Subject: Tall bathroom cabinet, flat pack

Hello,

Our customers rent or own small bathrooms and have nowhere to keep towels and toiletries. We want a tall, narrow, freestanding cabinet on legs, with one door above two drawers. It should be white, with a country look and curved legs, not a plain box. We expect to sell 2,000 a year.

It may take up 500 mm of wall and reach 1,750 mm high. Handles included, it may stand out 450 mm from the wall, where the skirting is up to 25 mm thick. A mop needs 200 mm of clear height underneath. Towels folded to 280 x 250 mm must lie flat behind the door, and one shelf there must move up or down over at least 100 mm. The main shelf carries 5 kg, the movable one 3 kg and each drawer 2 kg. The door should open to at least 95 degrees and the drawers by at least 200 mm.

The air swings between 40 and 70 % humidity over the weeks, and the floor gets wet. Door and drawers must not bind.

Children will pull on it. It must not tip with the door and both loaded drawers open, nor when the middle of its top edge is pulled forward with 200 N. A 200 N tug on a drawer handle must break nothing.

It ships in one flat carton, at most 1,750 mm long and 450 mm wide, and one person must be able to carry it: 25 kg at most. The buyer puts it together with a screwdriver and no glue.

Our maker is a joinery works with routers and boring machines. It has no moulding or metal-pressing tools, so metal and plastic parts must be ones it can buy.

Regards

**Design reasoning**

**What the brief asks of the structure**

The shelf loads are light. Three other things govern: tipping, wood that moves in damp air, and joints that a buyer can close with a screwdriver. At 70 % humidity pine settles near 13 % moisture. I dry it to 10 % and allow for 14 %, which means 1.1 % growth across the grain and almost none along it.

**1. Four posts that run from top to floor**

Separate legs under a box would put a joint just where the leg bends. The carton takes 1,750 mm, so each post is one pine plank, 1,553 mm long, and its lower end is the curved leg. The posts are 18 mm thick. At the rear, 3 mm goes to a rebate for the back and 11 mm to the bolt threads, which leaves 4 mm between them. The edges stay within 19 degrees of the grain, and the leg is about 35 mm wide at its narrowest.

**2. An opening of 320 mm**

Towels need 280 mm. Two posts up to 60 mm wide make 440 mm, and the top overhangs by 5 mm all round: 450 x 360 mm. Using the full 500 mm would widen the door by 50 mm, and its growth would take 3.8 mm of a 4 mm gap. The sides stand between front and rear posts, flush with their inner edges, so hinges and slides sit on one flat wall.

**3. Pine outside, plywood inside**

Faced chipboard swells where damp enters a cut edge, and its curved edges would need banding. Posts, sides, top, door and drawer boxes are pine, stained white under water-based lacquer. Shelves, back and drawer bottoms are lacquered plywood, which hardly changes size. Panels are 15 mm thick because a cam housing needs a 12 mm bore, which leaves 3 mm. The grain of the top runs across the cabinet, so top and sides grow together in depth.

**4. A door that can grow**

The door is a 313 x 747 x 15 mm slab between the posts. A frame and panel would move less but needs four more jointed pieces. The slab grows from its hinge cups towards the free edge: 291 mm x 1.1 % = 3.2 mm. That edge therefore gets a 4 mm gap and the others 3 mm. Two battens keep the slab flat. Their outer screws stand in slots with 1.5 mm of travel each way, and the wood there moves 130 x 1.1 % = 1.4 mm.

Two sprung inset cup hinges open to 107 degrees and pull the door against the front edge of the fixed shelf.

**5. Drawers on slides sunk in their sides**

Full-extension slides commonly need about 12.7 mm on each side. A two-member ball slide, half sunk in a 5 mm groove, leaves only 5.25 mm visible, so the drawer is 309.5 mm wide. It travels 245 mm of the drawer's 306 mm. The fronts are 3 mm apart, and growth between the two slide lines takes 219 x 1.1 % = 2.4 mm.

The upper front stops on the fixed shelf. The lower one stops on an apron with the same curved lower edge, so the outline stays when the drawer is out. The apron's flat rail also ties the sides together at the bottom front.

**6. Held by the wall, not by its feet**

Empty and shut, the cabinet tips at about 196 N x 166 / 1,570 = 21 N at the top. To resist 200 N by weight alone, the front feet would have to stand about 1.6 m ahead of the centre of mass. So two steel angles are screwed to the wall, and a screw goes down through each into the top and the back rail. Three round holes in each take skirtings up to 27 mm. The wall screws sit 22 mm below the cabinet's top face, so their heads pass under the 15 mm top as the cabinet is pushed in. Two more of these angles, turned over, hold the lower back rail from below.

**7. Shelves**

The fixed shelf is bolted to both sides. The loose one lies on four pins at five heights, 32 mm apart, a range of 128 mm. Notches underneath hold it on the pins.

**Making 2,000 a year**

- Posts: planed plank, routed outline, eased edges. The tightest curve has a radius of about 92 mm, so any normal cutter follows it.
- Sides, top, door, fronts: edge-glued panels, sized and bored on the router; edge holes in a jig. The sides are bored alike at front and rear, so one piece serves left and right.
- Rails, battens, apron: planed strip, grain along the length. The apron is glued to its rail at the works.
- Drawer sides and backs: straight grooves that run right through.
- Shelves, back, bottoms: cut from plywood sheet.
- Bought: 40 cams with bolts, 39 dowels, 16 cam caps, hinges, slides, drop pulls, shelf pins, nylon glides, wall angles drilled to order, plugs and screws; hollow-wall anchors are still to be added.

**Assembly by the buyer**

1. Put bolts and dowels into the boards.
2. Lay each side flat, lock on its two posts, then add glides and slides.
3. Lock the rails, apron and fixed shelf to one side frame, then add the other.
4. Lock on the top and screw on the back, which squares the carcass. Each cam behind the door gets its cap as soon as it is locked.
5. Build the drawers: back, sides, bottom slid in from the front, then the front and its pull. Screw them to their channels.
6. Put in the pins and the loose shelf, then fit battens, pull and hinges to the door and hang it.
7. Screw the four angles to the wall, push the cabinet in between the upper and the lower pair, then drive the screws down through the top and up into the lower back rail.

**Check against the brief**

- Width 500 mm: met, 450.
- Height 1,750 mm: met, 1,578 over the bracket screws.
- 450 mm from the wall: met, 400 with a 25 mm skirting and the pulls.
- Mop height 200 mm: met, 243 under the lowest point of the drawer front.
- Towels: met; the loose shelf is 318 x 296 mm, and 282 mm of width stays free beside the hinges.
- Shelf range 100 mm: met, 128.
- Shelf loads: met. Under 50 N the fixed shelf sags 5 x 50 x 320³ / (384 x 6,000 x 92,250) = 0.04 mm, and the loose one less.
- Drawer load: met; the slides are rated at 10 kg, against 2 kg plus a drawer of about 2 kg. The 3 mm bottom, taken as held at two sides only, sags 5 x 20 x 280³ / (384 x 6,000 x 660) = 1.4 mm.
- Door 95 degrees: met, 107. Drawers 200 mm: met, 245.
- No binding: the gaps cover the wood's growth, with 0.8 mm left at the door and 0.6 mm between the drawer fronts at 14 % moisture. Boring tolerances and play in slides and hinges must fit into that too, and have to be added up before release. The slides are to be tested in damp air: the outer screws of each steel rail are 160 mm apart, and the side grows 1.8 mm between them. Round holes can't give that, so the two rear screws of each rail stand in lengthwise slots with 2 mm of travel each way.
- Wet floor: the nylon glides hold the posts' end grain 2 mm above it; how long the lacquered feet last is to be tested.
- Standing with everything open: met. About 14 kg x 166 mm = 2,300 kg·mm holds it down, against about 1,100 from the door and loaded drawers.
- 200 N at the top: to be tested. Each angle takes 100 N. At its wall screw that gives 100 x 26.5 / 54.7 = 48 MPa, below the 235 MPa yield of mild steel. Leverage adds to the pull on each plug, so the wall decides. A wall leg 35 mm long and 2 mm thick would bend and bear close to the screw, and put up to 400 N on the plug. The leg is therefore 80 mm long and 4 mm thick: it reaches 51.5 mm below the screw, its end gives by less than 0.1 mm, and the plug takes 100 x 78 / 51.5 = 151 N. For hollow walls the kit also needs four M4 metal anchors, bought to a rating of at least 160 N each in 12.5 mm plasterboard; they aren't in the model yet.
- 200 N on a drawer handle: to be tested at the slide stops. The most loaded front bolt takes 108 N. Pulled forward, each rail is held by its front screw alone, which presses on the pine with 100 / (6.3 x 12) = 1.3 MPa. Without a lower fixing the feet might skid first, towards the child: a tug on the lower handle would ask 200 x 1,105 / 1,570 - 21 = 120 N of grip from feet that carry 196 N, too much for wet tiles. So the lower back rail is fixed to the wall too. Its two angles take at most the whole 200 N, 100 N each, like the upper pair.
- Carton: met for every piece; the longest is 1,553 mm and the widest 360 mm. How they all lie in one carton is still to be drawn.
- Mass 25 kg: not shown for the packed carton. The cabinet weighs about 20.5: pine 31 l x 0.5 + plywood 4.8 l x 0.65 + fittings 1.9 kg. That leaves 4.5 kg for carton and padding, whose weight must be worked out.
- Screwdriver and no glue: met for the cabinet, missed at the wall; the wall plugs need a drill. This stays open until the client agrees to it, also for customers who rent.
- Metal and plastic parts to be bought: all are planned so, but a supplier for the slotted slides and the drilled angles has yet to be named.

Weak spots I accept: the door's free gap is visibly wider than the rest, and it opens further in dry air. The drawers do not come out fully. In damp air the pine sides grow forward past the plywood fixed shelf by up to 314 / 2 x 1.1 % = 1.7 mm, so the stop for door and upper drawer then lies that much further back. The round holes in the angles hold the legs 11.5, 19.5 or 27.5 mm from the wall, so a gap can show behind them. A slot would close it, but a hard pull could then slide the cabinet up to 25 mm before the screws reach its end, and a child can cause that lurch.

design.py (build123d, millimetres) builds the pieces and their assembly, and ends with product, the parts list, where each made piece names the folder of its shop programs.

FILE: design.py
"""Tall pine bathroom cabinet on curved legs, with one door and two drawers; a flat pack."""

from cmath import phase, rect
from math import acos, degrees, radians

from build123d import *


# Carcass; heights count from the floor
WIDTH, DEPTH, HEIGHT = 450, 360, 1570
T, POST_T, EASE = 15, 18, 2  # panels, posts, radius of eased edges
OPENING, SIDE_W, SIDE_H, RAIL_H = 320, 314, 1250, 53
HALF, FRONT_Y = OPENING / 2, -SIDE_W / 2
TOP_Z = HEIGHT - T
SIDE_Z, RAIL_Z = TOP_Z - SIDE_H, TOP_Z - RAIL_H
GLIDE_D, GLIDE_H = 13, 2  # it keeps the foot's end grain off the wet floor
STEM_D, STEM_L = 5, 8  # the glide's ribbed stem
POST_OUTER = [(60, TOP_Z), (53, 1150), (50, 800), (57, 400), (59, 300), (51, 210), (42, 112), (60, GLIDE_H)]  # (out from the opening, height)
POST_INNER = [(0, TOP_Z), (0, 294), (5, 264), (10, 234), (8, 204), (24, GLIDE_H)]
GLIDE_X = (POST_OUTER[-1][0] + POST_INNER[-1][0]) / 2
SCALLOP_Z, SCALLOP_W, SCALLOP_H = 292, 292, 49
APRON_H, APRON_RAIL_Z = 34, 310  # the apron's top edge, and the flat rail that carries it
PANEL_T, GROOVE_W, GROOVE_D, PLAY = 3, 3.5, 5, 0.25  # back and bottoms, and the bottoms' grooves
MID_Z = SIDE_Z + SIDE_H / 2

# The back is screwed into a rebate of the rear posts, 4 behind the tips of their cam bolts
REBATE_W, BACK_R, BACK_H = 12, 10, SIDE_H - 10
BACK_W = OPENING + 2 * REBATE_W
BACK_SCREW_D, BACK_SCREW_L, BACK_PILOT, BACK_HOLE = 3, 15, 2, 3.5
BACK_SET, BACK_PITCH = 7, 200  # from the posts' inner edge, and up them; one more screw in each back rail
BACK_ROWS, BACK_END = [(k - 2.5) * BACK_PITCH for k in range(6)], 3 * BACK_PITCH  # from the back's middle
BACK_SCREWS = [*[(s * (HALF + BACK_SET), z) for s in (-1, 1) for z in BACK_ROWS], (0, BACK_END), (0, -BACK_END)]

# The cabinet stands on its legs. Against tipping, two angles are screwed to the bare wall, the cabinet is pushed under them,
# and a screw goes down through a hole in each one and the top into the back rail. The three holes take a skirting of 0 to 27.
# Two more angles, turned over, hold the lower back rail from below, so that the feet can't skid.
BRACKET_XS, BRACKET_Y = (-80, 80), T / 2 - FRONT_Y
BRACKET_L, BRACKET_H, BRACKET_W, BRACKET_T = 50, 80, 25, 4
TOP_HOLES = (22, 30, 38)  # from the corner; the middle one is drawn in use
WALL_SLOT = (22, 5)  # (middle, from the corner; the screw's travel)
WALL_SCREW_D, WALL_SCREW_L, WALL_HOLE, WALL_PILOT, PLUG_D, PLUG_L = 4.2, 38, 4.5, 2.8, 6, 30
WALL_Y = BRACKET_Y + TOP_HOLES[1]

# Shelves, on 32 mm system holes
FIXED_Z, FIXED_D = 745, 328
SHELF_W, SHELF_D, SHELF_Y = 318, 296, 23
SYSTEM_D, SYSTEM_PITCH, SYSTEM_DEPTH = 5, 32, 12.5
PIN_Y, PIN_Z, PIN_ROWS, PIN_L, PIN_IN = 106, 1095, 5, 16, 8
NOTCH_W, NOTCH_D = 10, 2  # under the loose shelf: they keep the pins in and the shelf on, either way round
SHELF_PIN_Z = PIN_Z + 3 * SYSTEM_PITCH
NOTCHES = [(s * HALF, k * PIN_Y + way * SHELF_Y) for s in (-1, 1) for k in (-1, 1) for way in (-1, 1)]

# Flat-pack fittings: 15 mm cam at 34 mm drilling distance, 6 x 30 dowel
AXIS = T / 2  # below the bored face
CAM_D, CAM_DEPTH, CAM_SET = 15, 12, 34
BOLT_D, BOLT_HOLE, BOLT_NECK, BOLT_HEAD = 6, 7, 3.5, 6.5
BOLT_THREAD, BOLT_IN, BOLT_PILOT = 5, 11, 3.5
DOWEL_D, DOWEL_L, SEAT = 6, 30, 9
FLUTES = 0.08
POST_CAMS, POST_DOWELS = (370, 726, 1111, 1496), (402, 930, 1464)  # the lowest cam and the dowels
CAP_D, CAP_T = 20, 0.4  # white caps cover the cams behind the door
PANEL_CAM, PANEL_DOWEL = 80, 48  # top and fixed shelf, from the middle
RAIL_CAM, RAIL_DOWEL, APRON_DOWELS = 18, 42, (-80, 0, 80)

# Door
GAP = 3
FRONT_W = OPENING - 2 * GAP
DOOR_W = FRONT_W - 1  # 4 at the free edge: pine dried to 10 % swells 3.2 toward it at 14 %
DOOR_Z = 752
DOOR_H = RAIL_Z - GAP - DOOR_Z
DOOR_OPEN, DOOR_PULL_Z = 97, 909
DOOR_MOST = 107  # where the hinge's inner link meets its cup
BATTEN_L, BATTEN_W, BATTEN_SET, BATTEN_PITCH = 300, 36, 59, 130
BATTEN_ZS = (DOOR_Z + BATTEN_SET, DOOR_Z + DOOR_H - BATTEN_SET)
SCREW_D, SCREW_PILOT, SCREW_HOLE, SCREW_SINK = 3.5, 2.3, 4, 7
BATTEN_SLOT = 3  # length of the outer screws' travel
BLIND = T - 3  # depth of pilot holes

# Inset cup hinge: 35 mm bore, 45 / 9.5 screw pattern, plate on the 37 / 32 system line; x from the shut door's edge, y from its inner face
HINGE_ZS = (868, 1376)
CUP_D, CUP_DEPTH, CUP_X, CUP_PITCH, CUP_SCREW_SET, FLANGE_T = 35, 11.5, 22, 45, 9.5, 2
FLANGE_W, FLANGE_L, POCKET_L, PLATE_Y, PLATE_W, PLATE_L = 21, 57, 31.4, 37, 24, 52
ARM_W, LINK_W, LINK_T, LINK_EYE, HINGE_PIN = 16, 13, 2, 4.4, 2.5
ARM_OUTLINE = [(29, -3), (35, -3), (33, 12), (20, 24), (20, 54), (12, 54), (12, 22), (23, 4)]
OUTER_LINK = (32 - 2.5j, 13.5 - 3j, 6.5)  # arm pin, cup pin, bow
INNER_LINK = (26.5 + 5.5j, 8.5 + 1j, 2)

# Drawers; heights count from the middle of the slide
SLIDE_ZS = (631, 409)
DRAWER_OUT = (237, 242)
TRAVEL = 245
FRONT_TOP, PULL_Z = DOOR_Z - GAP - SLIDE_ZS[0], 56
FRONT_H = SLIDE_ZS[0] - SLIDE_ZS[1] - GAP
DRAWER_W, DRAWER_L, DRAWER_H = 309.5, 306, 162
DRAWER_IN = DRAWER_W - 2 * T
DRAWER_BACK_H = 154
DRAWER_BACK_Y, DRAWER_BACK_T, DRAWER_FIX, DRAWER_DOWEL, BOTTOM_Z, DRAWER_SCREW_L = 284, 12, 48, 24, -70, 35
BOTTOM_L = DRAWER_BACK_Y + 2 * GROOVE_D
DRAWER_SCREW_Y = DRAWER_BACK_Y + DRAWER_BACK_T / 2

# Two-way groove ball slide, 27 x 10 x 246, of partial extension: shut, the channel stands 64 behind the rail; drawn out, 181 ahead of it
SLIDE_L, SLIDE_H, SLIDE_WALL, RACE_H = 246, 27, 1, 6.5
SLIDE_T = 10.25  # it asks for 10 to 10.5 of side room, and is drawn spread to the middle of that
RACE_Z = SLIDE_T - SLIDE_WALL - RACE_H / 2
SLIDE_GROOVE, SLIDE_GROOVE_W = SLIDE_T - (OPENING - DRAWER_W) / 2, SLIDE_H + 0.5
CHANNEL_SET = 66  # from the drawer's front
CHANNEL_TAB, CHANNEL_SCREWS, CHANNEL_SLOT = 16, (32, 50), 62  # from the channel's front end
SLIDE_RAIL_W, SLIDE_SET, SLIDE_TAB, STOP_H = 14, 2, 2, 5.6  # the fixed member and the end stops
SLIDE_SCREWS = [37 + k * SYSTEM_PITCH for k in (0, 1.5, 5)]  # 32 mm system, from the side's front edge
SLIDE_SLOT = 4  # length of the two rear screws' travel: the side grows 1.8 between the outer screws
CHANNEL_ACCESS = 210  # the driver reaches the rail's front screw through it

# Drop pull, M4
PULL_BASE, PULL_BALL, PULL_OUT = 10, 10.5, 19.5
PULL_WAIST, PULL_STEM = (3.25, 7), (4, 14)  # (radius, out from the front)
PULL_TAP, PULL_THREAD, PULL_HOLE = 4, 11, 4.5
DROP_L, DROP_D = 47, 12.5
DROP_NECK, NECK_L, DROP_THROAT = 4, 8, (2.4, -12)
DROP_BELLY = DROP_D / 2 - DROP_L
DROP_SWING = (-19, 199)  # from the front below the post to the front above it
EYE_D, EYE_T, EYE_HOLE, PULL_PIN, PULL_SLOT, SLOT_FLOOR = 7, 4.4, 3.2, 3, 4.8, 4.7
WASHER_D, WASHER_HOLE, WASHER_T = 9, 4.3, 0.5  # wave washer: it keeps the screw tight as the wood shrinks

# Screws: name, then standard, diameter, length, head diameter and the height of a pan head
SCREWS = {
    "Batten screw": ("WOOD ", SCREW_D, 25, SCREW_SINK, 0),
    "Cup screw": ("WOOD ", SCREW_D, 13, SCREW_SINK, 0),
    "Drawer screw": ("WOOD ", SCREW_D, DRAWER_SCREW_L, SCREW_SINK, 0),
    "Pull screw": ("ISO7045 M", PULL_TAP, 25, 8, 3.1),
    "Wall screw": ("TAPPING ", WALL_SCREW_D, WALL_SCREW_L, 8, 3.5),
    "Back screw": ("TAPPING ", BACK_SCREW_D, BACK_SCREW_L, 5.7, 2.5),
    "Bracket screw": ("TAPPING ", WALL_SCREW_D, WALL_SCREW_L, 8, 3.5),
}
# Euro screws, blunt and threaded to the tip, for 5 mm holes: name, then length and the steel under the head
EURO_D, EURO_HEAD = 6.3, 8
EURO_SCREWS = {"Plate screw": (13, FLANGE_T), "Rail screw": (13, SLIDE_WALL), "Channel screw": (10.5, SLIDE_WALL)}

DOWN = (Align.CENTER, Align.CENTER, Align.MAX)
UP = (Align.CENTER, Align.CENTER, Align.MIN)
TAB = (Align.MIN, Align.CENTER, Align.MIN)
BOTH = (-1, 1)


def joint(x, cams, dowels, turn=0):
    """Places of the cams and of the dowels along a board's edge at x: on their axis, +X into the board."""
    return [[Rot(Z=turn) * Location((x, y, -AXIS), (0, 0, 180 * (x > 0))) for y in ys] for ys in (cams, dowels)]


PANEL_FITTINGS = (-PANEL_CAM, PANEL_CAM), (-PANEL_DOWEL, PANEL_DOWEL)
POST_JOINTS = [joint(s * SIDE_W / 2, POST_CAMS, POST_DOWELS) for s in BOTH]
TOP_JOINT = joint(TOP_Z, *PANEL_FITTINGS, turn=90)
SHELF_JOINTS = [joint(s * HALF, *PANEL_FITTINGS) for s in BOTH]
RAIL_JOINTS = [joint(s * HALF, [RAIL_CAM], [RAIL_DOWEL]) for s in BOTH]
APRON_JOINT = joint(0, [], APRON_DOWELS, turn=90)
DRAWER_JOINTS = {s: joint(s * DRAWER_L / 2, (-DRAWER_FIX, DRAWER_FIX), (-DRAWER_DOWEL, DRAWER_DOWEL)) for s in BOTH}


def bore(d, depth, places):
    if places:
        with Locations(*places):
            Cylinder(d / 2, depth, align=DOWN, mode=Mode.SUBTRACT)


def bore_joints(*joints):
    """Cam bores in the face, and holes for bolts and dowels in the edge."""
    for cams, dowels in joints:
        bore(CAM_D, CAM_DEPTH, [at * Pos(CAM_SET, 0, AXIS) for at in cams])
        bore(BOLT_HOLE, CAM_SET, [at * Rot(Y=-90) for at in cams])
        bore(DOWEL_D, DOWEL_L - SEAT + 1, [at * Rot(Y=-90) for at in dowels])


def bore_seats(bolts, dowels):
    """The other half of a joint: pilots for the bolts and seats for the dowels."""
    bore(BOLT_PILOT, BLIND, bolts)
    bore(DOWEL_D, SEAT, dowels)


def ease(board, *sides):
    """Rounds the outline of the bored face (-1), of the far face (0), or of both."""
    faces = board.faces().sort_by(Axis.Z)
    fillet([edge for side in sides for edge in faces[side].outer_wire().edges()], EASE)


def sweep_arcs(start, heading, points):
    for point in points:
        arc = TangentArc(start, point, tangent=heading)
        start, heading = point, arc % 1


def scalloped(top):
    """Outline of the apron and of the lower front, with the origin level with the scallop's ends."""
    with BuildSketch() as outline:
        with BuildLine():
            sweep_arcs((0, -SCALLOP_H), (1, 0), [(SCALLOP_W / 4, -SCALLOP_H / 2), (SCALLOP_W / 2, 0)])
            Polyline((SCALLOP_W / 2, 0), (FRONT_W / 2, 0), (FRONT_W / 2, top), (0, top))
            mirror(about=Plane.YZ)
        make_face()
    return outline.sketch


# Boards lie flat with the bored face at z = 0; posts, sides and door keep the floor as y = 0.
# Sides, top, door and fronts are panels of edge-glued pine staves, grain along their length; each is one solid


def make_post(hand, rear):
    with BuildPart() as post:
        with BuildSketch():
            with BuildLine():
                for top, start, *waves in (POST_OUTER, POST_INNER):
                    sweep_arcs(start, Line(top, start) % 1, waves)
                for end in (0, -1):
                    Line(POST_INNER[end], POST_OUTER[end])
            make_face()
            if hand < 0:
                mirror(about=Plane.YZ, mode=Mode.REPLACE)
        extrude(amount=POST_T, dir=(0, 0, -1))
        ease(post, 0, -1)
        bore_seats(*[[(hand * AXIS, z) for z in zs] for zs in (POST_CAMS, POST_DOWELS)])
        bore(STEM_D, STEM_L + 1, [Location((hand * GLIDE_X, GLIDE_H, -POST_T / 2), (90, 0, 0))])
        for z, way in [(RAIL_Z, 1), (SIDE_Z + RAIL_H, -1)][: 1 + rear]:
            bore_seats(*[[Location((0, z + way * up, -AXIS), (0, -90 * hand, 0))] for up in (RAIL_CAM, RAIL_DOWEL)])
        if rear:
            with BuildSketch(Plane.XY.offset(-POST_T)), Locations((-hand * HALF, MID_Z)):
                RectangleRounded(BACK_W, BACK_H, BACK_R)
            extrude(amount=PANEL_T, mode=Mode.SUBTRACT)
            bore(BACK_PILOT, BACK_SCREW_L + 0.5, [Location((hand * BACK_SET, MID_Z + z, -POST_T), (180, 0, 0)) for z in BACK_ROWS])
    return post.part


def make_side():
    """Bored alike at front and rear, so that it serves left and right."""
    with BuildPart() as side:
        with Locations((0, MID_Z)):
            Box(SIDE_W, SIDE_H, T, align=DOWN)
        bore_joints(*POST_JOINTS, TOP_JOINT)
        bore_seats(*[[(y, FIXED_Z + AXIS) for y in ys] for ys in PANEL_FITTINGS])
        bore_seats(*[[(s * (FRONT_Y + T + y), APRON_RAIL_Z + AXIS) for s in BOTH] for y in (RAIL_CAM, RAIL_DOWEL)])
        bore(SYSTEM_D, PIN_IN, [(s * PIN_Y, PIN_Z + k * SYSTEM_PITCH) for s in BOTH for k in range(PIN_ROWS)])
        bore(SYSTEM_D, SYSTEM_DEPTH, [(s * (FRONT_Y + PLATE_Y), z + k * SYSTEM_PITCH / 2) for s in BOTH for z in HINGE_ZS for k in BOTH])
        bore(SYSTEM_D, SYSTEM_DEPTH, [(s * (FRONT_Y + y), z) for s in BOTH for y in SLIDE_SCREWS for z in SLIDE_ZS])
    return side.part


def make_top():
    with BuildPart() as top:
        Box(WIDTH, DEPTH, T, align=DOWN)
        ease(top, 0, -1)
        bore_seats(*[[(s * (HALF + AXIS), y) for s in BOTH for y in ys] for ys in PANEL_FITTINGS])
        bore(WALL_HOLE, T, [(x, -BRACKET_Y) for x in BRACKET_XS])
    return top.part


def make_rail(kind):
    with BuildPart() as rail:
        with Locations((0, RAIL_H / 2)):
            Box(OPENING, RAIL_H, T, align=DOWN)
        if kind == "top":
            ease(rail, 0)
        bore_joints(*RAIL_JOINTS)
        if kind == "apron":
            bore_joints(APRON_JOINT)
        if kind == "back":
            bore(WALL_PILOT, WALL_SCREW_L, [Location((x, RAIL_H, -AXIS), (-90, 0, 0)) for x in BRACKET_XS])
            bore(BACK_PILOT, T, [(0, MID_Z + BACK_END - RAIL_Z)])
    return rail.part


def make_apron():
    with BuildPart() as apron:
        extrude(scalloped(APRON_H), T, dir=(0, 0, -1))
        bore(DOWEL_D, SEAT, [(x, APRON_RAIL_Z + AXIS - SCALLOP_Z) for x in APRON_DOWELS])
    return apron.part


def make_back():
    with BuildPart() as back:
        with BuildSketch():
            RectangleRounded(BACK_W - 2 * PLAY, BACK_H - 2 * PLAY, BACK_R)
        extrude(amount=-PANEL_T)
        bore(BACK_HOLE, PANEL_T, BACK_SCREWS)
    return back.part


def make_fixed_shelf():
    with BuildPart() as shelf:
        with Locations((0, FRONT_Y + FIXED_D / 2)):
            Box(OPENING, FIXED_D, T, align=DOWN)
        bore_joints(*SHELF_JOINTS)
    return shelf.part


def make_shelf():
    with BuildPart() as shelf:
        Box(SHELF_W, SHELF_D, T, align=DOWN)
        with BuildSketch(), Locations(NOTCHES):
            SlotCenterToCenter(NOTCH_W, NOTCH_W)
        extrude(amount=-NOTCH_D, mode=Mode.SUBTRACT)
    return shelf.part


def make_door():
    cup_x = DOOR_W / 2 - CUP_X
    with BuildPart() as door:
        with Locations((0, DOOR_Z + DOOR_H / 2)):
            Box(DOOR_W, DOOR_H, T, align=DOWN)
        ease(door, 0, -1)
        bore(CUP_D, CUP_DEPTH, [(cup_x, z) for z in HINGE_ZS])
        bore(SCREW_PILOT, BLIND, [(cup_x - CUP_SCREW_SET, z + s * CUP_PITCH / 2) for z in HINGE_ZS for s in BOTH])
        bore(SCREW_PILOT, BLIND, [(k * BATTEN_PITCH, z) for z in BATTEN_ZS for k in (-1, 0, 1)])
        bore(PULL_HOLE, T, [(0, DOOR_PULL_Z)])
    return door.part


def make_batten():
    """The outer screws stand in slots, so that the door can swell and shrink."""
    with BuildPart() as batten:
        Box(BATTEN_L, BATTEN_W, T, align=DOWN)
        ease(batten, -1)
        CounterSinkHole(SCREW_HOLE / 2, SCREW_SINK / 2, counter_sink_angle=90)
        with BuildSketch(), GridLocations(2 * BATTEN_PITCH, 0, 2, 1):
            SlotCenterToCenter(BATTEN_SLOT, SCREW_HOLE)
        extrude(amount=-T, mode=Mode.SUBTRACT)
        mouths = batten.edges(Select.LAST).group_by(Axis.Z)[-1]
        chamfer(mouths, (SCREW_SINK - SCREW_HOLE) / 2)
    return batten.part


def make_front(lower):
    with BuildPart() as front:
        with BuildSketch():
            if lower:
                with Locations((0, SCALLOP_Z - SLIDE_ZS[1])):
                    add(scalloped(SLIDE_ZS[1] + FRONT_TOP - SCALLOP_Z))
            else:
                with Locations((0, FRONT_TOP - FRONT_H / 2)):
                    Rectangle(FRONT_W, FRONT_H)
        extrude(amount=T, dir=(0, 0, -1))
        ease(front, 0)
        bore_seats(*[[(s * (DRAWER_IN / 2 + AXIS), k * z) for s in BOTH for k in BOTH] for z in (DRAWER_FIX, DRAWER_DOWEL)])
        bore(PULL_HOLE, T, [(0, PULL_Z)])
        with BuildSketch(), Locations((0, BOTTOM_Z)):
            SlotCenterToCenter(DRAWER_IN + 2 * GROOVE_D, GROOVE_W)
        extrude(amount=-GROOVE_D, mode=Mode.SUBTRACT)
    return front.part


def make_drawer_side(hand):
    """Its front end lies toward hand."""
    with BuildPart() as side:
        Box(DRAWER_L, DRAWER_H, T, align=DOWN)
        bore_joints(DRAWER_JOINTS[hand])
        with Locations((0, BOTTOM_Z)):
            Box(DRAWER_L, GROOVE_W, GROOVE_D, align=DOWN, mode=Mode.SUBTRACT)
        with Locations(Location((hand * DRAWER_L / 2, 0, -T), (180, 0, 0))):
            Box(2 * DRAWER_L, SLIDE_GROOVE_W, SLIDE_GROOVE, align=DOWN, mode=Mode.SUBTRACT)
            bore(SYSTEM_D, T, [(-hand * (CHANNEL_SET + x), 0) for x in CHANNEL_SCREWS])
            with Locations([(-hand * DRAWER_SCREW_Y, s * DRAWER_FIX) for s in BOTH]):
                CounterSinkHole(SCREW_HOLE / 2, SCREW_SINK / 2, counter_sink_angle=90)
    return side.part


def make_drawer_back():
    with BuildPart() as back:
        with Locations((0, (DRAWER_BACK_H - DRAWER_H) / 2)):
            Box(DRAWER_IN, DRAWER_BACK_H, DRAWER_BACK_T, align=DOWN)
        with Locations((0, BOTTOM_Z)):
            Box(DRAWER_IN, GROOVE_W, GROOVE_D, align=DOWN, mode=Mode.SUBTRACT)
        ends = [Location((s * DRAWER_IN / 2, k * DRAWER_FIX, -DRAWER_BACK_T / 2), (0, 90 * s, 0)) for s in BOTH for k in BOTH]
        bore(SCREW_PILOT, DRAWER_SCREW_L - T + 1, ends)
    return back.part


def make_drawer_bottom():
    with BuildPart() as bottom:
        Box(DRAWER_IN + 2 * (GROOVE_D - PLAY), BOTTOM_L - 2 * PLAY, PANEL_T, align=DOWN)
    return bottom.part

# Bought parts. The pull: z out of the front, y up, x along the pin.


def make_pull_post():
    """The slot runs right through the head, so that the drop swings until it lies against the front."""
    with BuildPart() as post:
        with BuildSketch(Plane.XZ):
            with BuildLine():
                Polyline((0, PULL_OUT), (0, 0), (PULL_BASE / 2, 0), (PULL_BASE / 2, 2))
                RadiusArc((PULL_BASE / 2, 2), PULL_WAIST, 8)
                Polyline(PULL_WAIST, PULL_STEM, (PULL_STEM[0], PULL_OUT), (0, PULL_OUT))
            make_face()
        revolve(axis=Axis.Z)
        Cylinder(PULL_TAP / 2, PULL_THREAD, align=UP, mode=Mode.SUBTRACT)
        with Locations((0, 0, PULL_OUT)):
            Sphere(PULL_BALL / 2)
            with Locations((0, 0, -SLOT_FLOOR)):
                Box(PULL_SLOT, 2 * PULL_BALL, 2 * PULL_BALL, align=UP, mode=Mode.SUBTRACT)
            Cylinder(PULL_PIN / 2, PULL_BALL, rotation=(0, 90, 0))
    return post.part


def make_drop():
    with BuildPart() as drop:
        with BuildSketch():
            with BuildLine():
                sweep_arcs((0, -DROP_L), (1, 0), [(DROP_D / 2, DROP_BELLY), DROP_THROAT, (DROP_NECK / 2, -NECK_L)])
                Polyline((DROP_NECK / 2, -NECK_L), (DROP_NECK / 2, 0), (0, 0), (0, -DROP_L))
            make_face()
        revolve(axis=Axis.Y)
        Cylinder(EYE_D / 2, EYE_T, rotation=(0, 90, 0))
        Cylinder(EYE_HOLE / 2, EYE_T, rotation=(0, 90, 0), mode=Mode.SUBTRACT)
    return drop.part

def make_screw(d, length, head, pan):
    """Countersunk or pan head, with a cross recess; wood and tapping screws are pointed."""
    crown = [(d / 2, 0), (head / 2, 0), (head / 2, pan / 2), (head / 3, pan), (0, pan)] if pan else [(d / 2, (d - head) / 2), (head / 2, 0), (0, 0)]
    point = d if d in (SCREW_D, WALL_SCREW_D, BACK_SCREW_D) else 0.5
    with BuildPart() as screw:
        with BuildSketch(Plane.XZ):
            Polygon((0, -length), (d / 2 - point * 0.45, -length), (d / 2, point - length), *crown, align=None)
        revolve(axis=Axis.Z)
        with Locations((0, 0, pan)), PolarLocations(0, 2, angular_range=180):
            Box(head / 2, 0.8, 1.5, align=DOWN, mode=Mode.SUBTRACT)
    return screw.part


def make_pin(d, length):
    with BuildPart() as pin:
        Cylinder(d / 2, length, align=UP)
        chamfer(pin.edges().filter_by(GeomType.CIRCLE), d / 10)
    return pin.part


def make_cap():
    with BuildPart() as cap:
        Cylinder(CAP_D / 2, CAP_T, align=UP)
    return cap.part


def make_glide():
    with BuildPart() as glide:
        add(make_pin(STEM_D + FLUTES, STEM_L + GLIDE_H))
        Cylinder(GLIDE_D / 2, GLIDE_H, align=UP)
        chamfer(glide.edges().group_by(Axis.Z)[0].sort_by(SortBy.RADIUS)[-1], GLIDE_H / 2)
    return glide.part


def make_bracket():
    """The origin lies on the wall, level with the face that the short leg holds."""
    with BuildPart() as bracket:
        with BuildSketch(Plane.YZ) as angle:
            with Locations((0, BRACKET_T)):
                Rectangle(BRACKET_L, BRACKET_H, align=Align.MAX)
            with Locations((-BRACKET_T, 0)):
                Rectangle(BRACKET_L, BRACKET_H, align=Align.MAX, mode=Mode.SUBTRACT)
            for corner, radius in (((0, BRACKET_T), 2 * BRACKET_T), ((-BRACKET_T, 0), BRACKET_T)):
                fillet(angle.vertices().sort_by_distance(corner)[0], radius)
        extrude(amount=BRACKET_W / 2, both=True)
        bore(WALL_HOLE, BRACKET_T, [(0, -y, BRACKET_T) for y in TOP_HOLES])
        with BuildSketch(Plane.XZ), Locations((0, -WALL_SLOT[0])):
            SlotCenterToCenter(WALL_SLOT[1], WALL_HOLE, rotation=90)
        extrude(amount=BRACKET_T, mode=Mode.SUBTRACT)
    return bracket.part


def make_ring(d, hole, length):
    with BuildPart() as ring:
        Cylinder(d / 2, length, align=UP)
        Hole(hole / 2)
    return ring.part


def make_bolt():
    with BuildPart() as bolt:
        Cylinder(BOLT_THREAD / 2, BOLT_IN, align=DOWN)
        Cylinder(BOLT_D / 2, CAM_SET - CAM_D / 2 - 1, align=UP)
        Cylinder(BOLT_NECK / 2, CAM_SET, align=UP)
        with Locations((0, 0, CAM_SET)):
            Sphere(BOLT_HEAD / 2)
    return bolt.part


def make_cam():
    """Locked, with the bolt toward -X; half a turn back, it lifts off the bolt's head."""
    slot = BOLT_NECK + 0.2
    with BuildPart() as cam:
        with Locations((0, 0, AXIS)):
            Cylinder(CAM_D / 2, CAM_DEPTH, align=DOWN)
            with PolarLocations(0, 2, angular_range=180):
                Box(7, 1.2, 2.5, align=DOWN, mode=Mode.SUBTRACT)
        Sphere(BOLT_HEAD / 2 + 0.02, mode=Mode.SUBTRACT)
        Cylinder(BOLT_HEAD / 2 + 0.05, T, align=DOWN, mode=Mode.SUBTRACT)
        with Locations((0, (CAM_D - slot) / 2)):
            Box(CAM_D, CAM_D, slot, mode=Mode.SUBTRACT)
        Box(CAM_D, slot, T, align=(Align.MIN, Align.CENTER, Align.MAX), mode=Mode.SUBTRACT)
    return cam.part


def euro_holes(places):
    with Locations(*places):
        CounterSinkHole(EURO_D / 2 + 0.1, EURO_HEAD / 2, counter_sink_angle=90)


def xy(point):
    return point.real, point.imag


def make_hinge_cup():
    face = Plane(origin=(CUP_X, 0, 0), x_dir=(1, 0, 0), z_dir=(0, 1, 0))
    with BuildPart() as cup:
        with BuildSketch(face):
            Circle(CUP_D / 2 - 0.15)
        extrude(amount=0.2 - CUP_DEPTH)
        with BuildSketch(face):
            Circle(CUP_D / 2 + 1)
            split(bisect_by=Plane.YZ.offset(-11))
            with Locations((CUP_SCREW_SET + 2, 0)):
                RectangleRounded(FLANGE_W, FLANGE_L, 4)
        extrude(amount=FLANGE_T)
        with Locations((INNER_LINK[1].real, 0)):
            Box(LINK_EYE, 3.2, ARM_W + 4, align=(Align.CENTER, Align.MIN, Align.CENTER))
        with BuildSketch(face.offset(0.8 - CUP_DEPTH)):
            Rectangle(POCKET_L, ARM_W + 0.4)
            Circle(CUP_D / 2 - 0.5, mode=Mode.INTERSECT)
        extrude(amount=T, mode=Mode.SUBTRACT)
        with Locations(xy(OUTER_LINK[1]), xy(INNER_LINK[1])):
            Cylinder(HINGE_PIN / 2, ARM_W + 0.4)
        with Locations(face), Locations([(CUP_SCREW_SET, s * CUP_PITCH / 2, FLANGE_T) for s in BOTH]):
            CounterSinkHole(SCREW_HOLE / 2, SCREW_SINK / 2, counter_sink_angle=90)
    return cup.part


def make_hinge_arm():
    """The cranked arm, clamped on its cross plate, with the clamp screw and the screw that sets the gap."""
    wall = Plane(origin=(-GAP, PLATE_Y, 0), x_dir=(0, 1, 0), z_dir=(1, 0, 0))
    with BuildPart() as arm:
        with BuildSketch():
            Polygon(*ARM_OUTLINE, align=None)
            with Locations(xy(OUTER_LINK[0])):
                Circle(3)
        extrude(amount=ARM_W / 2, both=True)
        with Locations((24, 0), (24, 58)):
            Box(30, 19, LINK_W + 0.4, mode=Mode.SUBTRACT)
        with Locations(xy(OUTER_LINK[0]), xy(INNER_LINK[0])):
            Cylinder(HINGE_PIN / 2, ARM_W)
        with Locations(wall):
            Box(30, LINK_W, 15, align=UP)
            with Locations((-7, 0), (5, 0)):
                Cylinder(3.5, 24, align=UP)
        with BuildSketch(wall):
            SlotOverall(PLATE_L, PLATE_W, rotation=90)
        extrude(amount=FLANGE_T)
        euro_holes([wall.location * Pos(0, s * SYSTEM_PITCH / 2, FLANGE_T) for s in BOTH])
    return arm.part


def make_hinge_link(arm_pin, cup_pin, bow):
    with BuildPart() as link:
        with BuildSketch():
            with BuildLine(mode=Mode.PRIVATE):
                path = SagittaArc(xy(arm_pin), xy(cup_pin), bow)
            SlotArc(path, LINK_T)
            with Locations(xy(arm_pin), xy(cup_pin)):
                Circle(LINK_EYE / 2)
                Circle(HINGE_PIN / 2 + 0.03, mode=Mode.SUBTRACT)
        extrude(amount=LINK_W / 2, both=True)
    return link.part


# The slide: x from each member's front end, z from the cabinet's side.


def make_slide_rail():
    with BuildPart() as rail:
        with BuildSketch(Plane.YZ):
            Rectangle(SLIDE_RAIL_W, RACE_H, align=(Align.CENTER, Align.MIN))
            with Locations((0, SLIDE_WALL)):
                Rectangle(SLIDE_RAIL_W - 2 * SLIDE_WALL, RACE_H, align=(Align.CENTER, Align.MIN), mode=Mode.SUBTRACT)
            with Locations([(s * (SLIDE_H / 2 - SLIDE_WALL - RACE_H / 2), RACE_Z) for s in BOTH]):
                Circle(RACE_H / 2 - 0.05)
        extrude(amount=SLIDE_L)
        with Locations((CHANNEL_SET - SLIDE_SET + SLIDE_L - TRAVEL - 2 * SLIDE_TAB, 0)):
            Box(SLIDE_TAB, 8, STOP_H, align=TAB)
        euro_holes([(SLIDE_SCREWS[0] - SLIDE_SET, 0, SLIDE_WALL)])
        with BuildSketch(), Locations([(x - SLIDE_SET, 0) for x in SLIDE_SCREWS[1:]]):
            SlotCenterToCenter(SLIDE_SLOT, EURO_D + 0.2)
        extrude(amount=SLIDE_WALL, mode=Mode.SUBTRACT)
        mouths = rail.edges(Select.LAST).group_by(Axis.Z)[-1]
        chamfer(mouths, (EURO_HEAD - EURO_D - 0.2) / 2)
    return rail.part


def make_slide_channel():
    with BuildPart() as channel:
        with BuildSketch(Plane.YZ), Locations((0, RACE_Z)):
            SlotOverall(SLIDE_H, RACE_H + 2 * SLIDE_WALL)
            SlotOverall(SLIDE_H - 2 * SLIDE_WALL, RACE_H, mode=Mode.SUBTRACT)
            Rectangle(22, SLIDE_T, align=(Align.CENTER, Align.MAX), mode=Mode.SUBTRACT)
        extrude(amount=SLIDE_L)
        for x, height in ((CHANNEL_TAB, 3.5), (SLIDE_L - SLIDE_TAB, STOP_H)):
            with Locations((x, 0, SLIDE_T - height)):
                Box(SLIDE_TAB, 8, height, align=TAB)
        euro_holes([Location((x, 0, SLIDE_T - SLIDE_WALL), (180, 0, 0)) for x in CHANNEL_SCREWS])
        with BuildSketch(Plane.XY.offset(SLIDE_T)):
            with Locations((CHANNEL_SLOT, 0)):
                SlotOverall(11, 5, rotation=90)
            with Locations((CHANNEL_ACCESS, 0)):
                SlotOverall(20, 10)
        extrude(amount=-SLIDE_WALL, mode=Mode.SUBTRACT)
    return channel.part


def linkage(opening):
    """With the door opened by that angle: the turn of the outer and of the inner link, and the cup's two pins."""
    (arm_a, cup_a, _), (arm_b, cup_b, _) = OUTER_LINK, INNER_LINK
    span = (cup_b - cup_a) * rect(1, -radians(opening))
    reach, outer, inner = arm_b - span - arm_a, abs(cup_a - arm_a), abs(cup_b - arm_b)
    pin = arm_a + rect(outer, phase(reach) + acos((outer**2 + abs(reach) ** 2 - inner**2) / (2 * outer * abs(reach))))
    return degrees(phase((pin - arm_a) / (cup_a - arm_a))), degrees(phase((pin + span - arm_b) / (cup_b - arm_b))), pin, pin + span


def swung(pin, angle, to):
    return Pos(*xy(to)) * Rot(Z=angle) * Pos(*xy(-pin))


def facing(origin, x_dir, z_dir):
    return Plane(origin, x_dir, z_dir).location


if __name__ == "__main__":
    X, Y, Z = Vector(1, 0, 0), Vector(0, 1, 0), Vector(0, 0, 1)
    FLIP = Rot(Z=180)
    sides = [facing((s * HALF, 0, 0), -s * Y, -s * X) for s in BOTH]
    rear_posts = [facing((s * HALF, -FRONT_Y, 0), X, -Y) for s in BOTH]
    top_rail = facing((0, FRONT_Y, RAIL_Z), -X, Y)
    back_rails = [FLIP * top_rail, facing((0, -FRONT_Y, SIDE_Z + RAIL_H), -X, -Y)]
    apron_rail = facing((0, FRONT_Y + T, APRON_RAIL_Z), -X, -Z)
    back = facing((0, POST_T - FRONT_Y, MID_Z), X, Y)
    fixed_shelf = facing((0, 0, FIXED_Z), -X, -Z)

    outer_turn, inner_turn, outer_pin, inner_pin = linkage(DOOR_OPEN)
    corner = Pos(-FRONT_W / 2, FRONT_Y)
    cups = corner * swung(OUTER_LINK[1], -DOOR_OPEN, outer_pin)
    door = cups * facing((DOOR_W / 2, 0, 0), -X, Y)

    drawers = [Pos(0, FRONT_Y - out, z) for out, z in zip(DRAWER_OUT, SLIDE_ZS)]
    fronts = [at * facing((0, 0, 0), -X, Y) for at in drawers]
    drawer_sides = {s: [at * facing((s * DRAWER_IN / 2, DRAWER_L / 2, 0), -s * Y, -s * X) for at in drawers] for s in BOTH}
    slides = [facing((s * HALF, FRONT_Y, z), Y, -s * X) for z in SLIDE_ZS for s in BOTH]
    channels = [at * Pos(CHANNEL_SET - DRAWER_OUT[k // 2], 0) for k, at in enumerate(slides)]
    pulls = [at * Pos(0, z, -T) * Rot(Y=180) for at, z in zip([*fronts, door], (PULL_Z, PULL_Z, DOOR_PULL_Z))]
    brackets = [Pos(x, WALL_Y, z) * Rot(Y=turn) for z, turn in ((HEIGHT, 0), (SIDE_Z, 180)) for x in BRACKET_XS]
    wall_fixings = [at * facing((0, 0, -WALL_SLOT[0]), X, -Y) for at in brackets]

    # Each joint: the board with the cams, its place, the joint, and the piece that takes the bolts
    joints = [
        *[("Side-1", sides[0], j, f"{post} left post-1") for j, post in zip(POST_JOINTS, ("Front", "Rear"))],
        *[("Side-2", sides[1], j, f"{post} right post-1") for j, post in zip(POST_JOINTS, ("Rear", "Front"))],
        *[(f"Side-{k}", at, TOP_JOINT, "Top-1") for k, at in enumerate(sides, 1)],
        *[("Top rail-1", top_rail, j, f"Front {hand} post-1") for j, hand in zip(RAIL_JOINTS, ("right", "left"))],
        *[("Back rail-1", back_rails[0], j, f"Rear {hand} post-1") for j, hand in zip(RAIL_JOINTS, ("left", "right"))],
        *[("Back rail-2", back_rails[1], j, f"Rear {hand} post-1") for j, hand in zip(RAIL_JOINTS, ("right", "left"))],
        *[("Apron rail-1", apron_rail, j, side) for j, side in zip(RAIL_JOINTS, ("Side-2", "Side-1"))],
        *[("Fixed shelf-1", fixed_shelf, j, side) for j, side in zip(SHELF_JOINTS, ("Side-2", "Side-1"))],
        ("Apron rail-1", apron_rail, APRON_JOINT, "Apron-1"),
        *[(f"{hand} drawer side-{k + 1}", drawer_sides[s][k], DRAWER_JOINTS[s], f"{front} front-1")
          for k, front in enumerate(("Upper", "Lower")) for s, hand in zip(BOTH, ("Left", "Right"))],
    ]
    cams, dowels = [[(board, place * at, mate) for board, place, j, mate in joints for at in j[kind]] for kind in (0, 1)]
    capped = [(board, at, mate) for board, at, mate in cams if at.position.Z > FIXED_Z + T]

    side, back_rail, batten, drawer_back, bottom = make_side(), make_rail("back"), make_batten(), make_drawer_back(), make_drawer_bottom()
    left_side, right_side, post, drop = make_drawer_side(-1), make_drawer_side(1), make_pull_post(), make_drop()
    cam, bolt, rail, channel = make_cam(), make_bolt(), make_slide_rail(), make_slide_channel()
    dowel, shelf_pin, cap, glide = make_pin(DOWEL_D + FLUTES, DOWEL_L), make_pin(SYSTEM_D, PIN_L), make_cap(), make_glide()
    washer, plug, bracket = make_ring(WASHER_D, WASHER_HOLE, WASHER_T), make_ring(PLUG_D, WALL_PILOT, PLUG_L), make_bracket()
    cup, arm, outer_link, inner_link = make_hinge_cup(), make_hinge_arm(), make_hinge_link(*OUTER_LINK), make_hinge_link(*INNER_LINK)
    batten_screw, cup_screw, drawer_screw, pull_screw, wall_screw, back_screw, bracket_screw = [make_screw(*sizes) for _, *sizes in SCREWS.values()]
    plate_screw, rail_screw, channel_screw = [make_screw(EURO_D, length, EURO_HEAD, 0) for length, _ in EURO_SCREWS.values()]

    assembly = Compound(children=[
        *[at * side for at in sides],  # Side
        FLIP * rear_posts[1] * make_post(1, False),  # Front left post-1
        FLIP * rear_posts[0] * make_post(-1, False),  # Front right post-1
        rear_posts[0] * make_post(-1, True),  # Rear left post-1
        rear_posts[1] * make_post(1, True),  # Rear right post-1
        *[Pos(s * (HALF + GLIDE_X), k * (SIDE_W + POST_T) / 2) * glide for s in BOTH for k in BOTH],  # Glide
        facing((0, 0, TOP_Z), X, -Z) * make_top(),  # Top-1
        top_rail * make_rail("top"),  # Top rail-1
        *[at * back_rail for at in back_rails],  # Back rail
        apron_rail * make_rail("apron"),  # Apron rail-1
        facing((0, FRONT_Y + T, SCALLOP_Z), -X, Y) * make_apron(),  # Apron-1
        back * make_back(),  # Back-1
        *[back * Pos(at) * back_screw for at in BACK_SCREWS],  # Back screw
        fixed_shelf * make_fixed_shelf(),  # Fixed shelf-1
        facing((0, SHELF_Y, SHELF_PIN_Z + SYSTEM_D / 2 - NOTCH_D), -X, -Z) * make_shelf(),  # Shelf-1
        *[at * Pos(s * PIN_Y, SHELF_PIN_Z, -PIN_IN) * shelf_pin for at in sides for s in BOTH],  # Shelf pin
        *[at * Pos(CAM_SET, 0) * cam for _, at, _ in cams],  # Cam
        *[at * Rot(Y=90) * bolt for _, at, _ in cams],  # Cam bolt
        *[at * Pos(CAM_SET, 0, AXIS) * cap for _, at, _ in capped],  # Cam cap
        *[at * Rot(Y=90) * Pos(Z=-SEAT) * dowel for _, at, _ in dowels],  # Dowel
        door * make_door(),  # Door-1
        *[door * Pos(0, z, T) * batten for z in BATTEN_ZS],  # Batten
        *[door * Pos(k * BATTEN_PITCH, z, T) * batten_screw for z in BATTEN_ZS for k in (-1, 0, 1)],  # Batten screw
        *[Pos(Z=z) * cups * cup for z in HINGE_ZS],  # Hinge cup
        *[Pos(Z=z) * corner * arm for z in HINGE_ZS],  # Hinge arm
        *[Pos(Z=z) * corner * swung(OUTER_LINK[0], outer_turn, OUTER_LINK[0]) * outer_link for z in HINGE_ZS],  # Outer link
        *[Pos(Z=z) * corner * swung(INNER_LINK[0], inner_turn, INNER_LINK[0]) * inner_link for z in HINGE_ZS],  # Inner link
        *[door * Pos(DOOR_W / 2 - CUP_X - CUP_SCREW_SET, z + s * CUP_PITCH / 2, FLANGE_T) * cup_screw for z in HINGE_ZS for s in BOTH],  # Cup screw
        *[sides[0] * Pos(FRONT_Y + PLATE_Y, z + s * SYSTEM_PITCH / 2, FLANGE_T) * plate_screw for z in HINGE_ZS for s in BOTH],  # Plate screw
        fronts[0] * make_front(False),  # Upper front-1
        fronts[1] * make_front(True),  # Lower front-1
        *[at * left_side for at in drawer_sides[-1]],  # Left drawer side
        *[at * right_side for at in drawer_sides[1]],  # Right drawer side
        *[at * facing((0, DRAWER_BACK_Y, 0), X, -Y) * drawer_back for at in drawers],  # Drawer back
        *[at * Pos(0, BOTTOM_L / 2 - GROOVE_D, BOTTOM_Z - GROOVE_W / 2 + PANEL_T) * bottom for at in drawers],  # Drawer bottom
        *[at * facing((s * DRAWER_W / 2, DRAWER_SCREW_Y, k * DRAWER_FIX), Y, s * X) * drawer_screw for at in drawers for s in BOTH for k in BOTH],  # Drawer screw
        *[at * Pos(SLIDE_SET, 0) * rail for at in slides],  # Slide rail
        *[at * channel for at in channels],  # Slide channel
        *[at * Pos(x, 0, SLIDE_WALL) * rail_screw for at in slides for x in SLIDE_SCREWS],  # Rail screw
        *[at * Pos(x, 0, SLIDE_T - SLIDE_WALL) * Rot(X=180) * channel_screw for at in channels for x in CHANNEL_SCREWS],  # Channel screw
        *[at * post for at in pulls],  # Pull post
        *[at * Pos(Z=PULL_OUT) * drop for at in pulls],  # Drop
        *[at * Pos(Z=-T - WASHER_T) * washer for at in pulls],  # Pull washer
        *[at * Pos(Z=-T - WASHER_T) * Rot(X=180) * pull_screw for at in pulls],  # Pull screw
        *[at * bracket for at in brackets],  # Wall bracket
        *[at * Pos(0, -TOP_HOLES[1], BRACKET_T) * bracket_screw for at in brackets],  # Bracket screw
        *[at * Pos(Z=-PLUG_L) * plug for at in wall_fixings],  # Wall plug
        *[at * Pos(Z=BRACKET_T) * wall_screw for at in wall_fixings],  # Wall screw
    ])

    def named(piece, *numbers):
        return [f"{piece}-{n}" for n in numbers]

    def way(place, local):
        """A direction of that place, in the product's frame."""
        return [round(v, 6) for v in (place * Pos(local)).position - place.position]

    def put(copies, side, travel=40):
        return {"put": copies, "from": list(side), "travel": travel}

    def fitted(piece):
        """Steps: the piece, then the bolts and dowels that stand in it."""
        fittings = [(f"{kind}-{n}", at) for kind, rows in (("Cam bolt", cams), ("Dowel", dowels)) for n, (_, at, mate) in enumerate(rows, 1) if mate == piece]
        return [{"put": [piece]}, *[put([name], way(at, X), 15) for name, at in fittings]]

    def cam_steps(boards, mates):
        """Steps: the cams that draw those boards to those mates go in, each with half a turn; then their caps."""
        behind_rail = [[0, 0, -100], [0, -DEPTH, 0]] if "Top-1" in mates else []
        locks, covers = [[(n, at) for n, (board, at, mate) in enumerate(rows, 1) if board in boards and mate in mates] for rows in (cams, capped)]
        return [*[{"put": [f"Cam-{n}"], "path": [way(at, 20 * Z), *behind_rail], "turn": {"at": (at * Pos(CAM_SET, 0)).position, "axis": way(at, Z), "angle": 180}} for n, at in locks],
                *[{"put": [f"Cam cap-{n}"], "path": [way(at, 20 * Z), *behind_rail]} for n, at in covers]]

    def aside(group, steps, side, travel=40):
        return [{"group": group, "steps": steps}, put([f"@{group}"], side, travel)]

    def side_frame(n):
        """Steps: a side takes its posts, glides and slides while it lies flat."""
        side, *posts = FRAMES[n - 1]
        inward = way(sides[n - 1], Z)
        return [*fitted(side), *aside(f"front post {n}", fitted(posts[0]), -Y), *aside(f"rear post {n}", fitted(posts[1]), Y),
                *cam_steps([side], posts), put(named("Glide", 2 * n - 1, 2 * n), -Z, 15),
                *[step for k in (n, n + 2) for step in (
                    put([f"Slide rail-{k}", f"Slide channel-{k}"], inward), put(named("Rail screw", 3 * k - 2, 3 * k - 1, 3 * k), inward, 30))]]

    def pull_steps(n):
        at = pulls[n - 1]
        return [put([f"Pull post-{n}", f"Drop-{n}"], way(at, Z)), *[put([f"Pull {piece}-{n}"], way(at, -Z)) for piece in ("washer", "screw")]]

    def drawer_steps(n, name):
        left, right, front = f"Left drawer side-{n}", f"Right drawer side-{n}", f"{name.title()} front-1"
        return [*aside(f"{name} drawer", [
            {"put": [f"Drawer back-{n}"]},
            put([left], -X), put(named("Drawer screw", 4 * n - 3, 4 * n - 2), -X),
            put([right], X), put(named("Drawer screw", 4 * n - 1, 4 * n), X),
            put([f"Drawer bottom-{n}"], -Y, DRAWER_L),
            *aside(f"{name} front", fitted(front), -Y), *cam_steps([left, right], [front]), *pull_steps(n)], -Y, DRAWER_L),
            put(named("Channel screw", 4 * n - 3, 4 * n - 2), -X, 15), put(named("Channel screw", 4 * n - 1, 4 * n), X, 15)]

    def hinge_parts(n):
        return [f"{piece}-{n}" for piece in HINGE_GRAMS]

    def pull_parts(n):
        return [f"{piece}-{n}" for piece in ("Pull post", "Pull washer", "Pull screw")]

    def drawer_parts(n, front):
        boards = [f"{piece}-{n}" for piece in ("Left drawer side", "Right drawer side", "Drawer back", "Drawer bottom")]
        fittings = [f"{kind}-{k}" for kind, rows in (("Cam", cams), ("Cam bolt", cams), ("Dowel", dowels)) for k, (_, _, mate) in enumerate(rows, 1) if mate == front]
        screws = [f"{kind} screw-{k}" for kind in ("Drawer", "Channel") for k in range(4 * n - 3, 4 * n + 1)]
        return [front, *boards, *fittings, *screws, *pull_parts(n), *named("Slide channel", 2 * n - 1, 2 * n)]

    def hinge_at(pin):
        return {"at": (corner * Pos(*xy(pin), HINGE_ZS[0])).position, "axis": [0, 0, 1]}

    def door_at(opening):
        """The door joint's value at that opening: it counts the door's turn against the outer link, which swings too."""
        return round(DOOR_OPEN + outer_turn - opening - linkage(opening)[0], 2)

    def cutting(d, pitch, start, length):
        return [{"male": True, "d": d, "pitch": -pitch, "from": [0, 0, -start], "to": [0, 0, -length]}]

    WHITE = "#e9e5e2 paint"  # on the pine, a white stain under water-based lacquer that lets the grain show
    PINE = ["Side", "Front left post", "Front right post", "Rear left post", "Rear right post", "Top", "Top rail", "Back rail", "Apron rail",
            "Apron", "Door", "Batten", "Upper front", "Lower front", "Left drawer side", "Right drawer side", "Drawer back"]
    BOARD = ["Fixed shelf", "Shelf", "Back", "Drawer bottom"]
    MADE = [(PINE, "pine"), (BOARD, "plywood")]
    FRAMES = [[f"Side-{n}", f"Front {hand} post-1", f"Rear {hand} post-1"] for n, hand in ((1, "left"), (2, "right"))]
    CROSS = ["Top rail-1", "Back rail-1", "Back rail-2", "Fixed shelf-1", "Apron rail-1"]
    PULL = {"bought": "teardrop furniture pull 52 long, M4", "material": "zinc", "finish": "#46474a nickel"}
    HINGE = {"bought": "self-closing inset cup hinge 35 mm, 107 degrees, with cross plate", "material": "steel", "finish": "#8f897e nickel"}
    HINGE_GRAMS = {"Hinge cup": 20, "Hinge arm": 38, "Outer link": 6, "Inner link": 5}  # one unit's mass, shared out by estimate
    SLIDE = {"bought": "two-way groove ball slide 27 x 246, partial extension, with slotted rail and friction cage, 10 kg", "material": "steel", "finish": "zinc steel"}
    shut = {"door": door_at(0), "upper drawer": -DRAWER_OUT[0], "lower drawer": -DRAWER_OUT[1]}

    product = {
        "name": "Tall bathroom cabinet",
        "yearly": 2000,
        "pieces": {
            **{name: {"folder": name.lower().replace(" ", "_"), "material": material, "finish": WHITE} for names, material in MADE for name in names},
            **{name: {**HINGE, "grams": grams} for name, grams in HINGE_GRAMS.items()},
            "Slide rail": {**SLIDE, "grams": 65},
            "Slide channel": {**SLIDE, "grams": 65},
            "Cam": {"bought": "cam lock housing 15 x 12", "material": "zinc", "finish": "zinc steel", "grams": 5},
            "Cam bolt": {"bought": "cam lock bolt 34, thread 5 x 11", "material": "steel", "finish": "zinc steel", "threads": cutting(BOLT_THREAD, 2, 0, BOLT_IN)},
            "Dowel": {"bought": "fluted beech dowel 6 x 30", "material": "beech", "finish": "beech"},
            "Cam cap": {"bought": "self-adhesive cover cap 20", "material": "PVC", "finish": "#efece9 plastic"},
            **{name: {"bought": f"Euro screw {EURO_D} x {length}", "material": "steel", "finish": "nickel", "threads": cutting(EURO_D, 2, steel, length)}
               for name, (length, steel) in EURO_SCREWS.items()},
            "Glide": {"bought": "push-in nylon glide 13, ribbed stem 5 x 8", "material": "PA6", "finish": "white plastic"},
            "Shelf pin": {"bought": "shelf pin 5 x 16", "material": "steel", "finish": "nickel"},
            "Pull post": {**PULL, "threads": [{"male": False, "d": PULL_TAP, "pitch": 0.7, "from": [0, 0, 0], "to": [0, 0, PULL_THREAD]}]},
            "Drop": PULL,
            "Pull washer": {"bought": "DIN137 M4", "material": "stainless steel 304", "finish": "stainless steel"},
            "Wall bracket": {"bought": "angle bracket 80 x 50 x 25 x 4, long leg slotted, short leg with three 4.5 holes", "material": "steel", "finish": WHITE},
            "Wall plug": {"bought": "nylon wall plug 6 x 30", "material": "PA6", "finish": "grey plastic"},
            **{name: {"bought": f"{standard}{d}x{length}"} for name, (standard, d, length, _, _) in SCREWS.items()},
        },
        "bodies": {
            "carcass": ["Side-1"],
            "outer links": named("Outer link", 1, 2),  # the two hinges' links are tied only through the door; each pair is one body
            "inner links": named("Inner link", 1, 2),
            "door": ["Door-1", *named("Batten", 1, 2), *named("Batten screw", *range(1, 7)), *named("Hinge cup", 1, 2), *named("Cup screw", 1, 2, 3, 4), *pull_parts(3)],
            "upper drawer": drawer_parts(1, "Upper front-1"),
            "lower drawer": drawer_parts(2, "Lower front-1"),
            **{f"drop {n}": [f"Drop-{n}"] for n in (1, 2, 3)},
        },
        "joins": [
            *[[f"Cam-{n}", other, "clamp"] for n, (board, _, _) in enumerate(cams, 1) for other in (f"Cam bolt-{n}", board)],
            *[[f"Dowel-{n}", other, "glue" if mate == "Apron-1" else "press"] for n, (board, _, mate) in enumerate(dowels, 1) for other in (board, mate)],
            ["Apron-1", "Apron rail-1", "glue"],
            *[[f"Glide-{n}", post, "press"] for n, post in enumerate([*FRAMES[0][1:], *FRAMES[1][1:]], 1)],
            *[[f"Cam cap-{n}", board, "glue"] for n, (board, _, _) in enumerate(capped, 1)],
            *[["Shelf-1", f"Shelf pin-{n}", "rests"] for n in (1, 2, 3, 4)],
        ],
        "joints": [
            # The springs inside the hinges hold the door shut; the drag of the slides' cages keeps a drawer where it is left
            {"name": "outer links", "type": "hinge", "on": "carcass", "moves": "outer links", **hinge_at(OUTER_LINK[0])},
            {"name": "inner links", "type": "hinge", "on": "carcass", "moves": "inner links", **hinge_at(INNER_LINK[0])},
            {"name": "door", "type": "hinge", "on": "outer links", "moves": "door", **hinge_at(outer_pin), "range": [door_at(DOOR_MOST), door_at(0)],
             "holds_by": ["Hinge cup-1", "Outer link-1"]},
            *[{"name": name, "type": "slide", "on": "carcass", "moves": name, "at": at.position, "axis": [0, -1, 0], "range": [-out, TRAVEL - out],
               "holds_by": [f"Slide channel-{n}", f"Slide rail-{n}"]} for name, at, out, n in zip(("upper drawer", "lower drawer"), drawers, DRAWER_OUT, (1, 3))],
            *[{"name": f"drop {n}", "type": "hinge", "on": body, "moves": f"drop {n}", "at": (at * Pos(Z=PULL_OUT)).position, "axis": way(at, -X), "range": DROP_SWING, "holds_by": "hand"}
              for n, (body, at) in enumerate(zip(("upper drawer", "lower drawer", "door"), pulls), 1)],
        ],
        "loops": [{"between": ["inner links", "door"], **hinge_at(inner_pin)}],
        "stops": [
            {"joint": "door", "at": door_at(0), "between": ["Door-1", "Fixed shelf-1"]},
            {"joint": "door", "at": door_at(DOOR_MOST), "between": ["Hinge cup-1", "Inner link-1"]},
            {"joint": "upper drawer", "at": -DRAWER_OUT[0], "between": ["Upper front-1", "Fixed shelf-1"]},
            {"joint": "lower drawer", "at": -DRAWER_OUT[1], "between": ["Lower front-1", "Apron-1"]},
            {"joint": "upper drawer", "at": TRAVEL - DRAWER_OUT[0], "between": ["Slide channel-1", "Slide rail-1"]},
            {"joint": "lower drawer", "at": TRAVEL - DRAWER_OUT[1], "between": ["Slide channel-3", "Slide rail-3"]},
        ],
        "order": [
            *side_frame(1),
            put(CROSS[:-1], X), *aside("apron", [*fitted("Apron-1"), put(["Apron rail-1"], Y)], X), *cam_steps(CROSS, FRAMES[0]),
            *aside("right frame", side_frame(2), X), *cam_steps(CROSS, FRAMES[1]),
            *aside("top", fitted("Top-1"), Z), *cam_steps(named("Side", 1, 2), ["Top-1"]),
            put(["Back-1"], Y), put(named("Back screw", *range(1, len(BACK_SCREWS) + 1)), Y),
            *drawer_steps(2, "lower"), *drawer_steps(1, "upper"),
            put(named("Shelf pin", 1, 2), X, 20), put(named("Shelf pin", 3, 4), -X, 20), {"put": ["Shelf-1"], "path": [[0, 0, 5], [0, -DEPTH, 0]]},
            *aside("door", [
                {"put": ["Door-1"]}, *pull_steps(3),
                put(named("Batten", 1, 2), way(door, Z)), put(named("Batten screw", *range(1, 7)), way(door, Z)),
                put(hinge_parts(1), way(door, Z)), put(hinge_parts(2), way(door, Z)), put(named("Cup screw", 1, 2, 3, 4), way(door, Z))], -Y, 100),
            {"put": named("Plate screw", 1, 2, 3, 4), "path": [[100, 0, 0], [0, -DEPTH, 0]]},
            *[step for n in (1, 2, 3, 4) for step in aside(f"wall fixing {n}", [
                {"put": [f"Wall plug-{n}"]}, put([f"Wall bracket-{n}"], -Y), put([f"Wall screw-{n}"], -Y, 60)], Y, 60)],
            put(named("Bracket screw", 1, 2), Z, 60), put(named("Bracket screw", 3, 4), -Z, 60),
        ],
        "show": [
            {"move": shut, "seconds": 1.8},
            {"move": {"drop 3": 60}, "seconds": 0.4},
            {"move": {"door": 0}, "seconds": 1.3},
            {"move": {"drop 3": 0, "drop 1": 60, "drop 2": 60}, "seconds": 0.5},
            {"move": {"lower drawer": 0}, "seconds": 1},
            {"move": {"upper drawer": 0, "drop 2": 0}, "seconds": 1},
            {"move": {"drop 1": 0}, "seconds": 0.4},
        ],
        "carries": [{"on": ["Fixed shelf-1"], "newtons": 50}, {"on": ["Shelf-1"], "newtons": 30},
                    {"on": ["Drawer bottom-1"], "newtons": 20}, {"on": ["Drawer bottom-2"], "newtons": 20}],
        "spec": {"size": [WIDTH, None, HEIGHT], "grams": 20500,
                 "loads": [{"on": "Top-1", "newtons": 200, "way": [0, -1, 0], "at": [0, -DEPTH / 2, TOP_Z + AXIS]},  # held by the wall brackets
                           {"on": "Pull post-1", "newtons": 200, "way": [0, -1, 0], "at": (pulls[0] * Pos(Z=PULL_OUT)).position}]},
    }
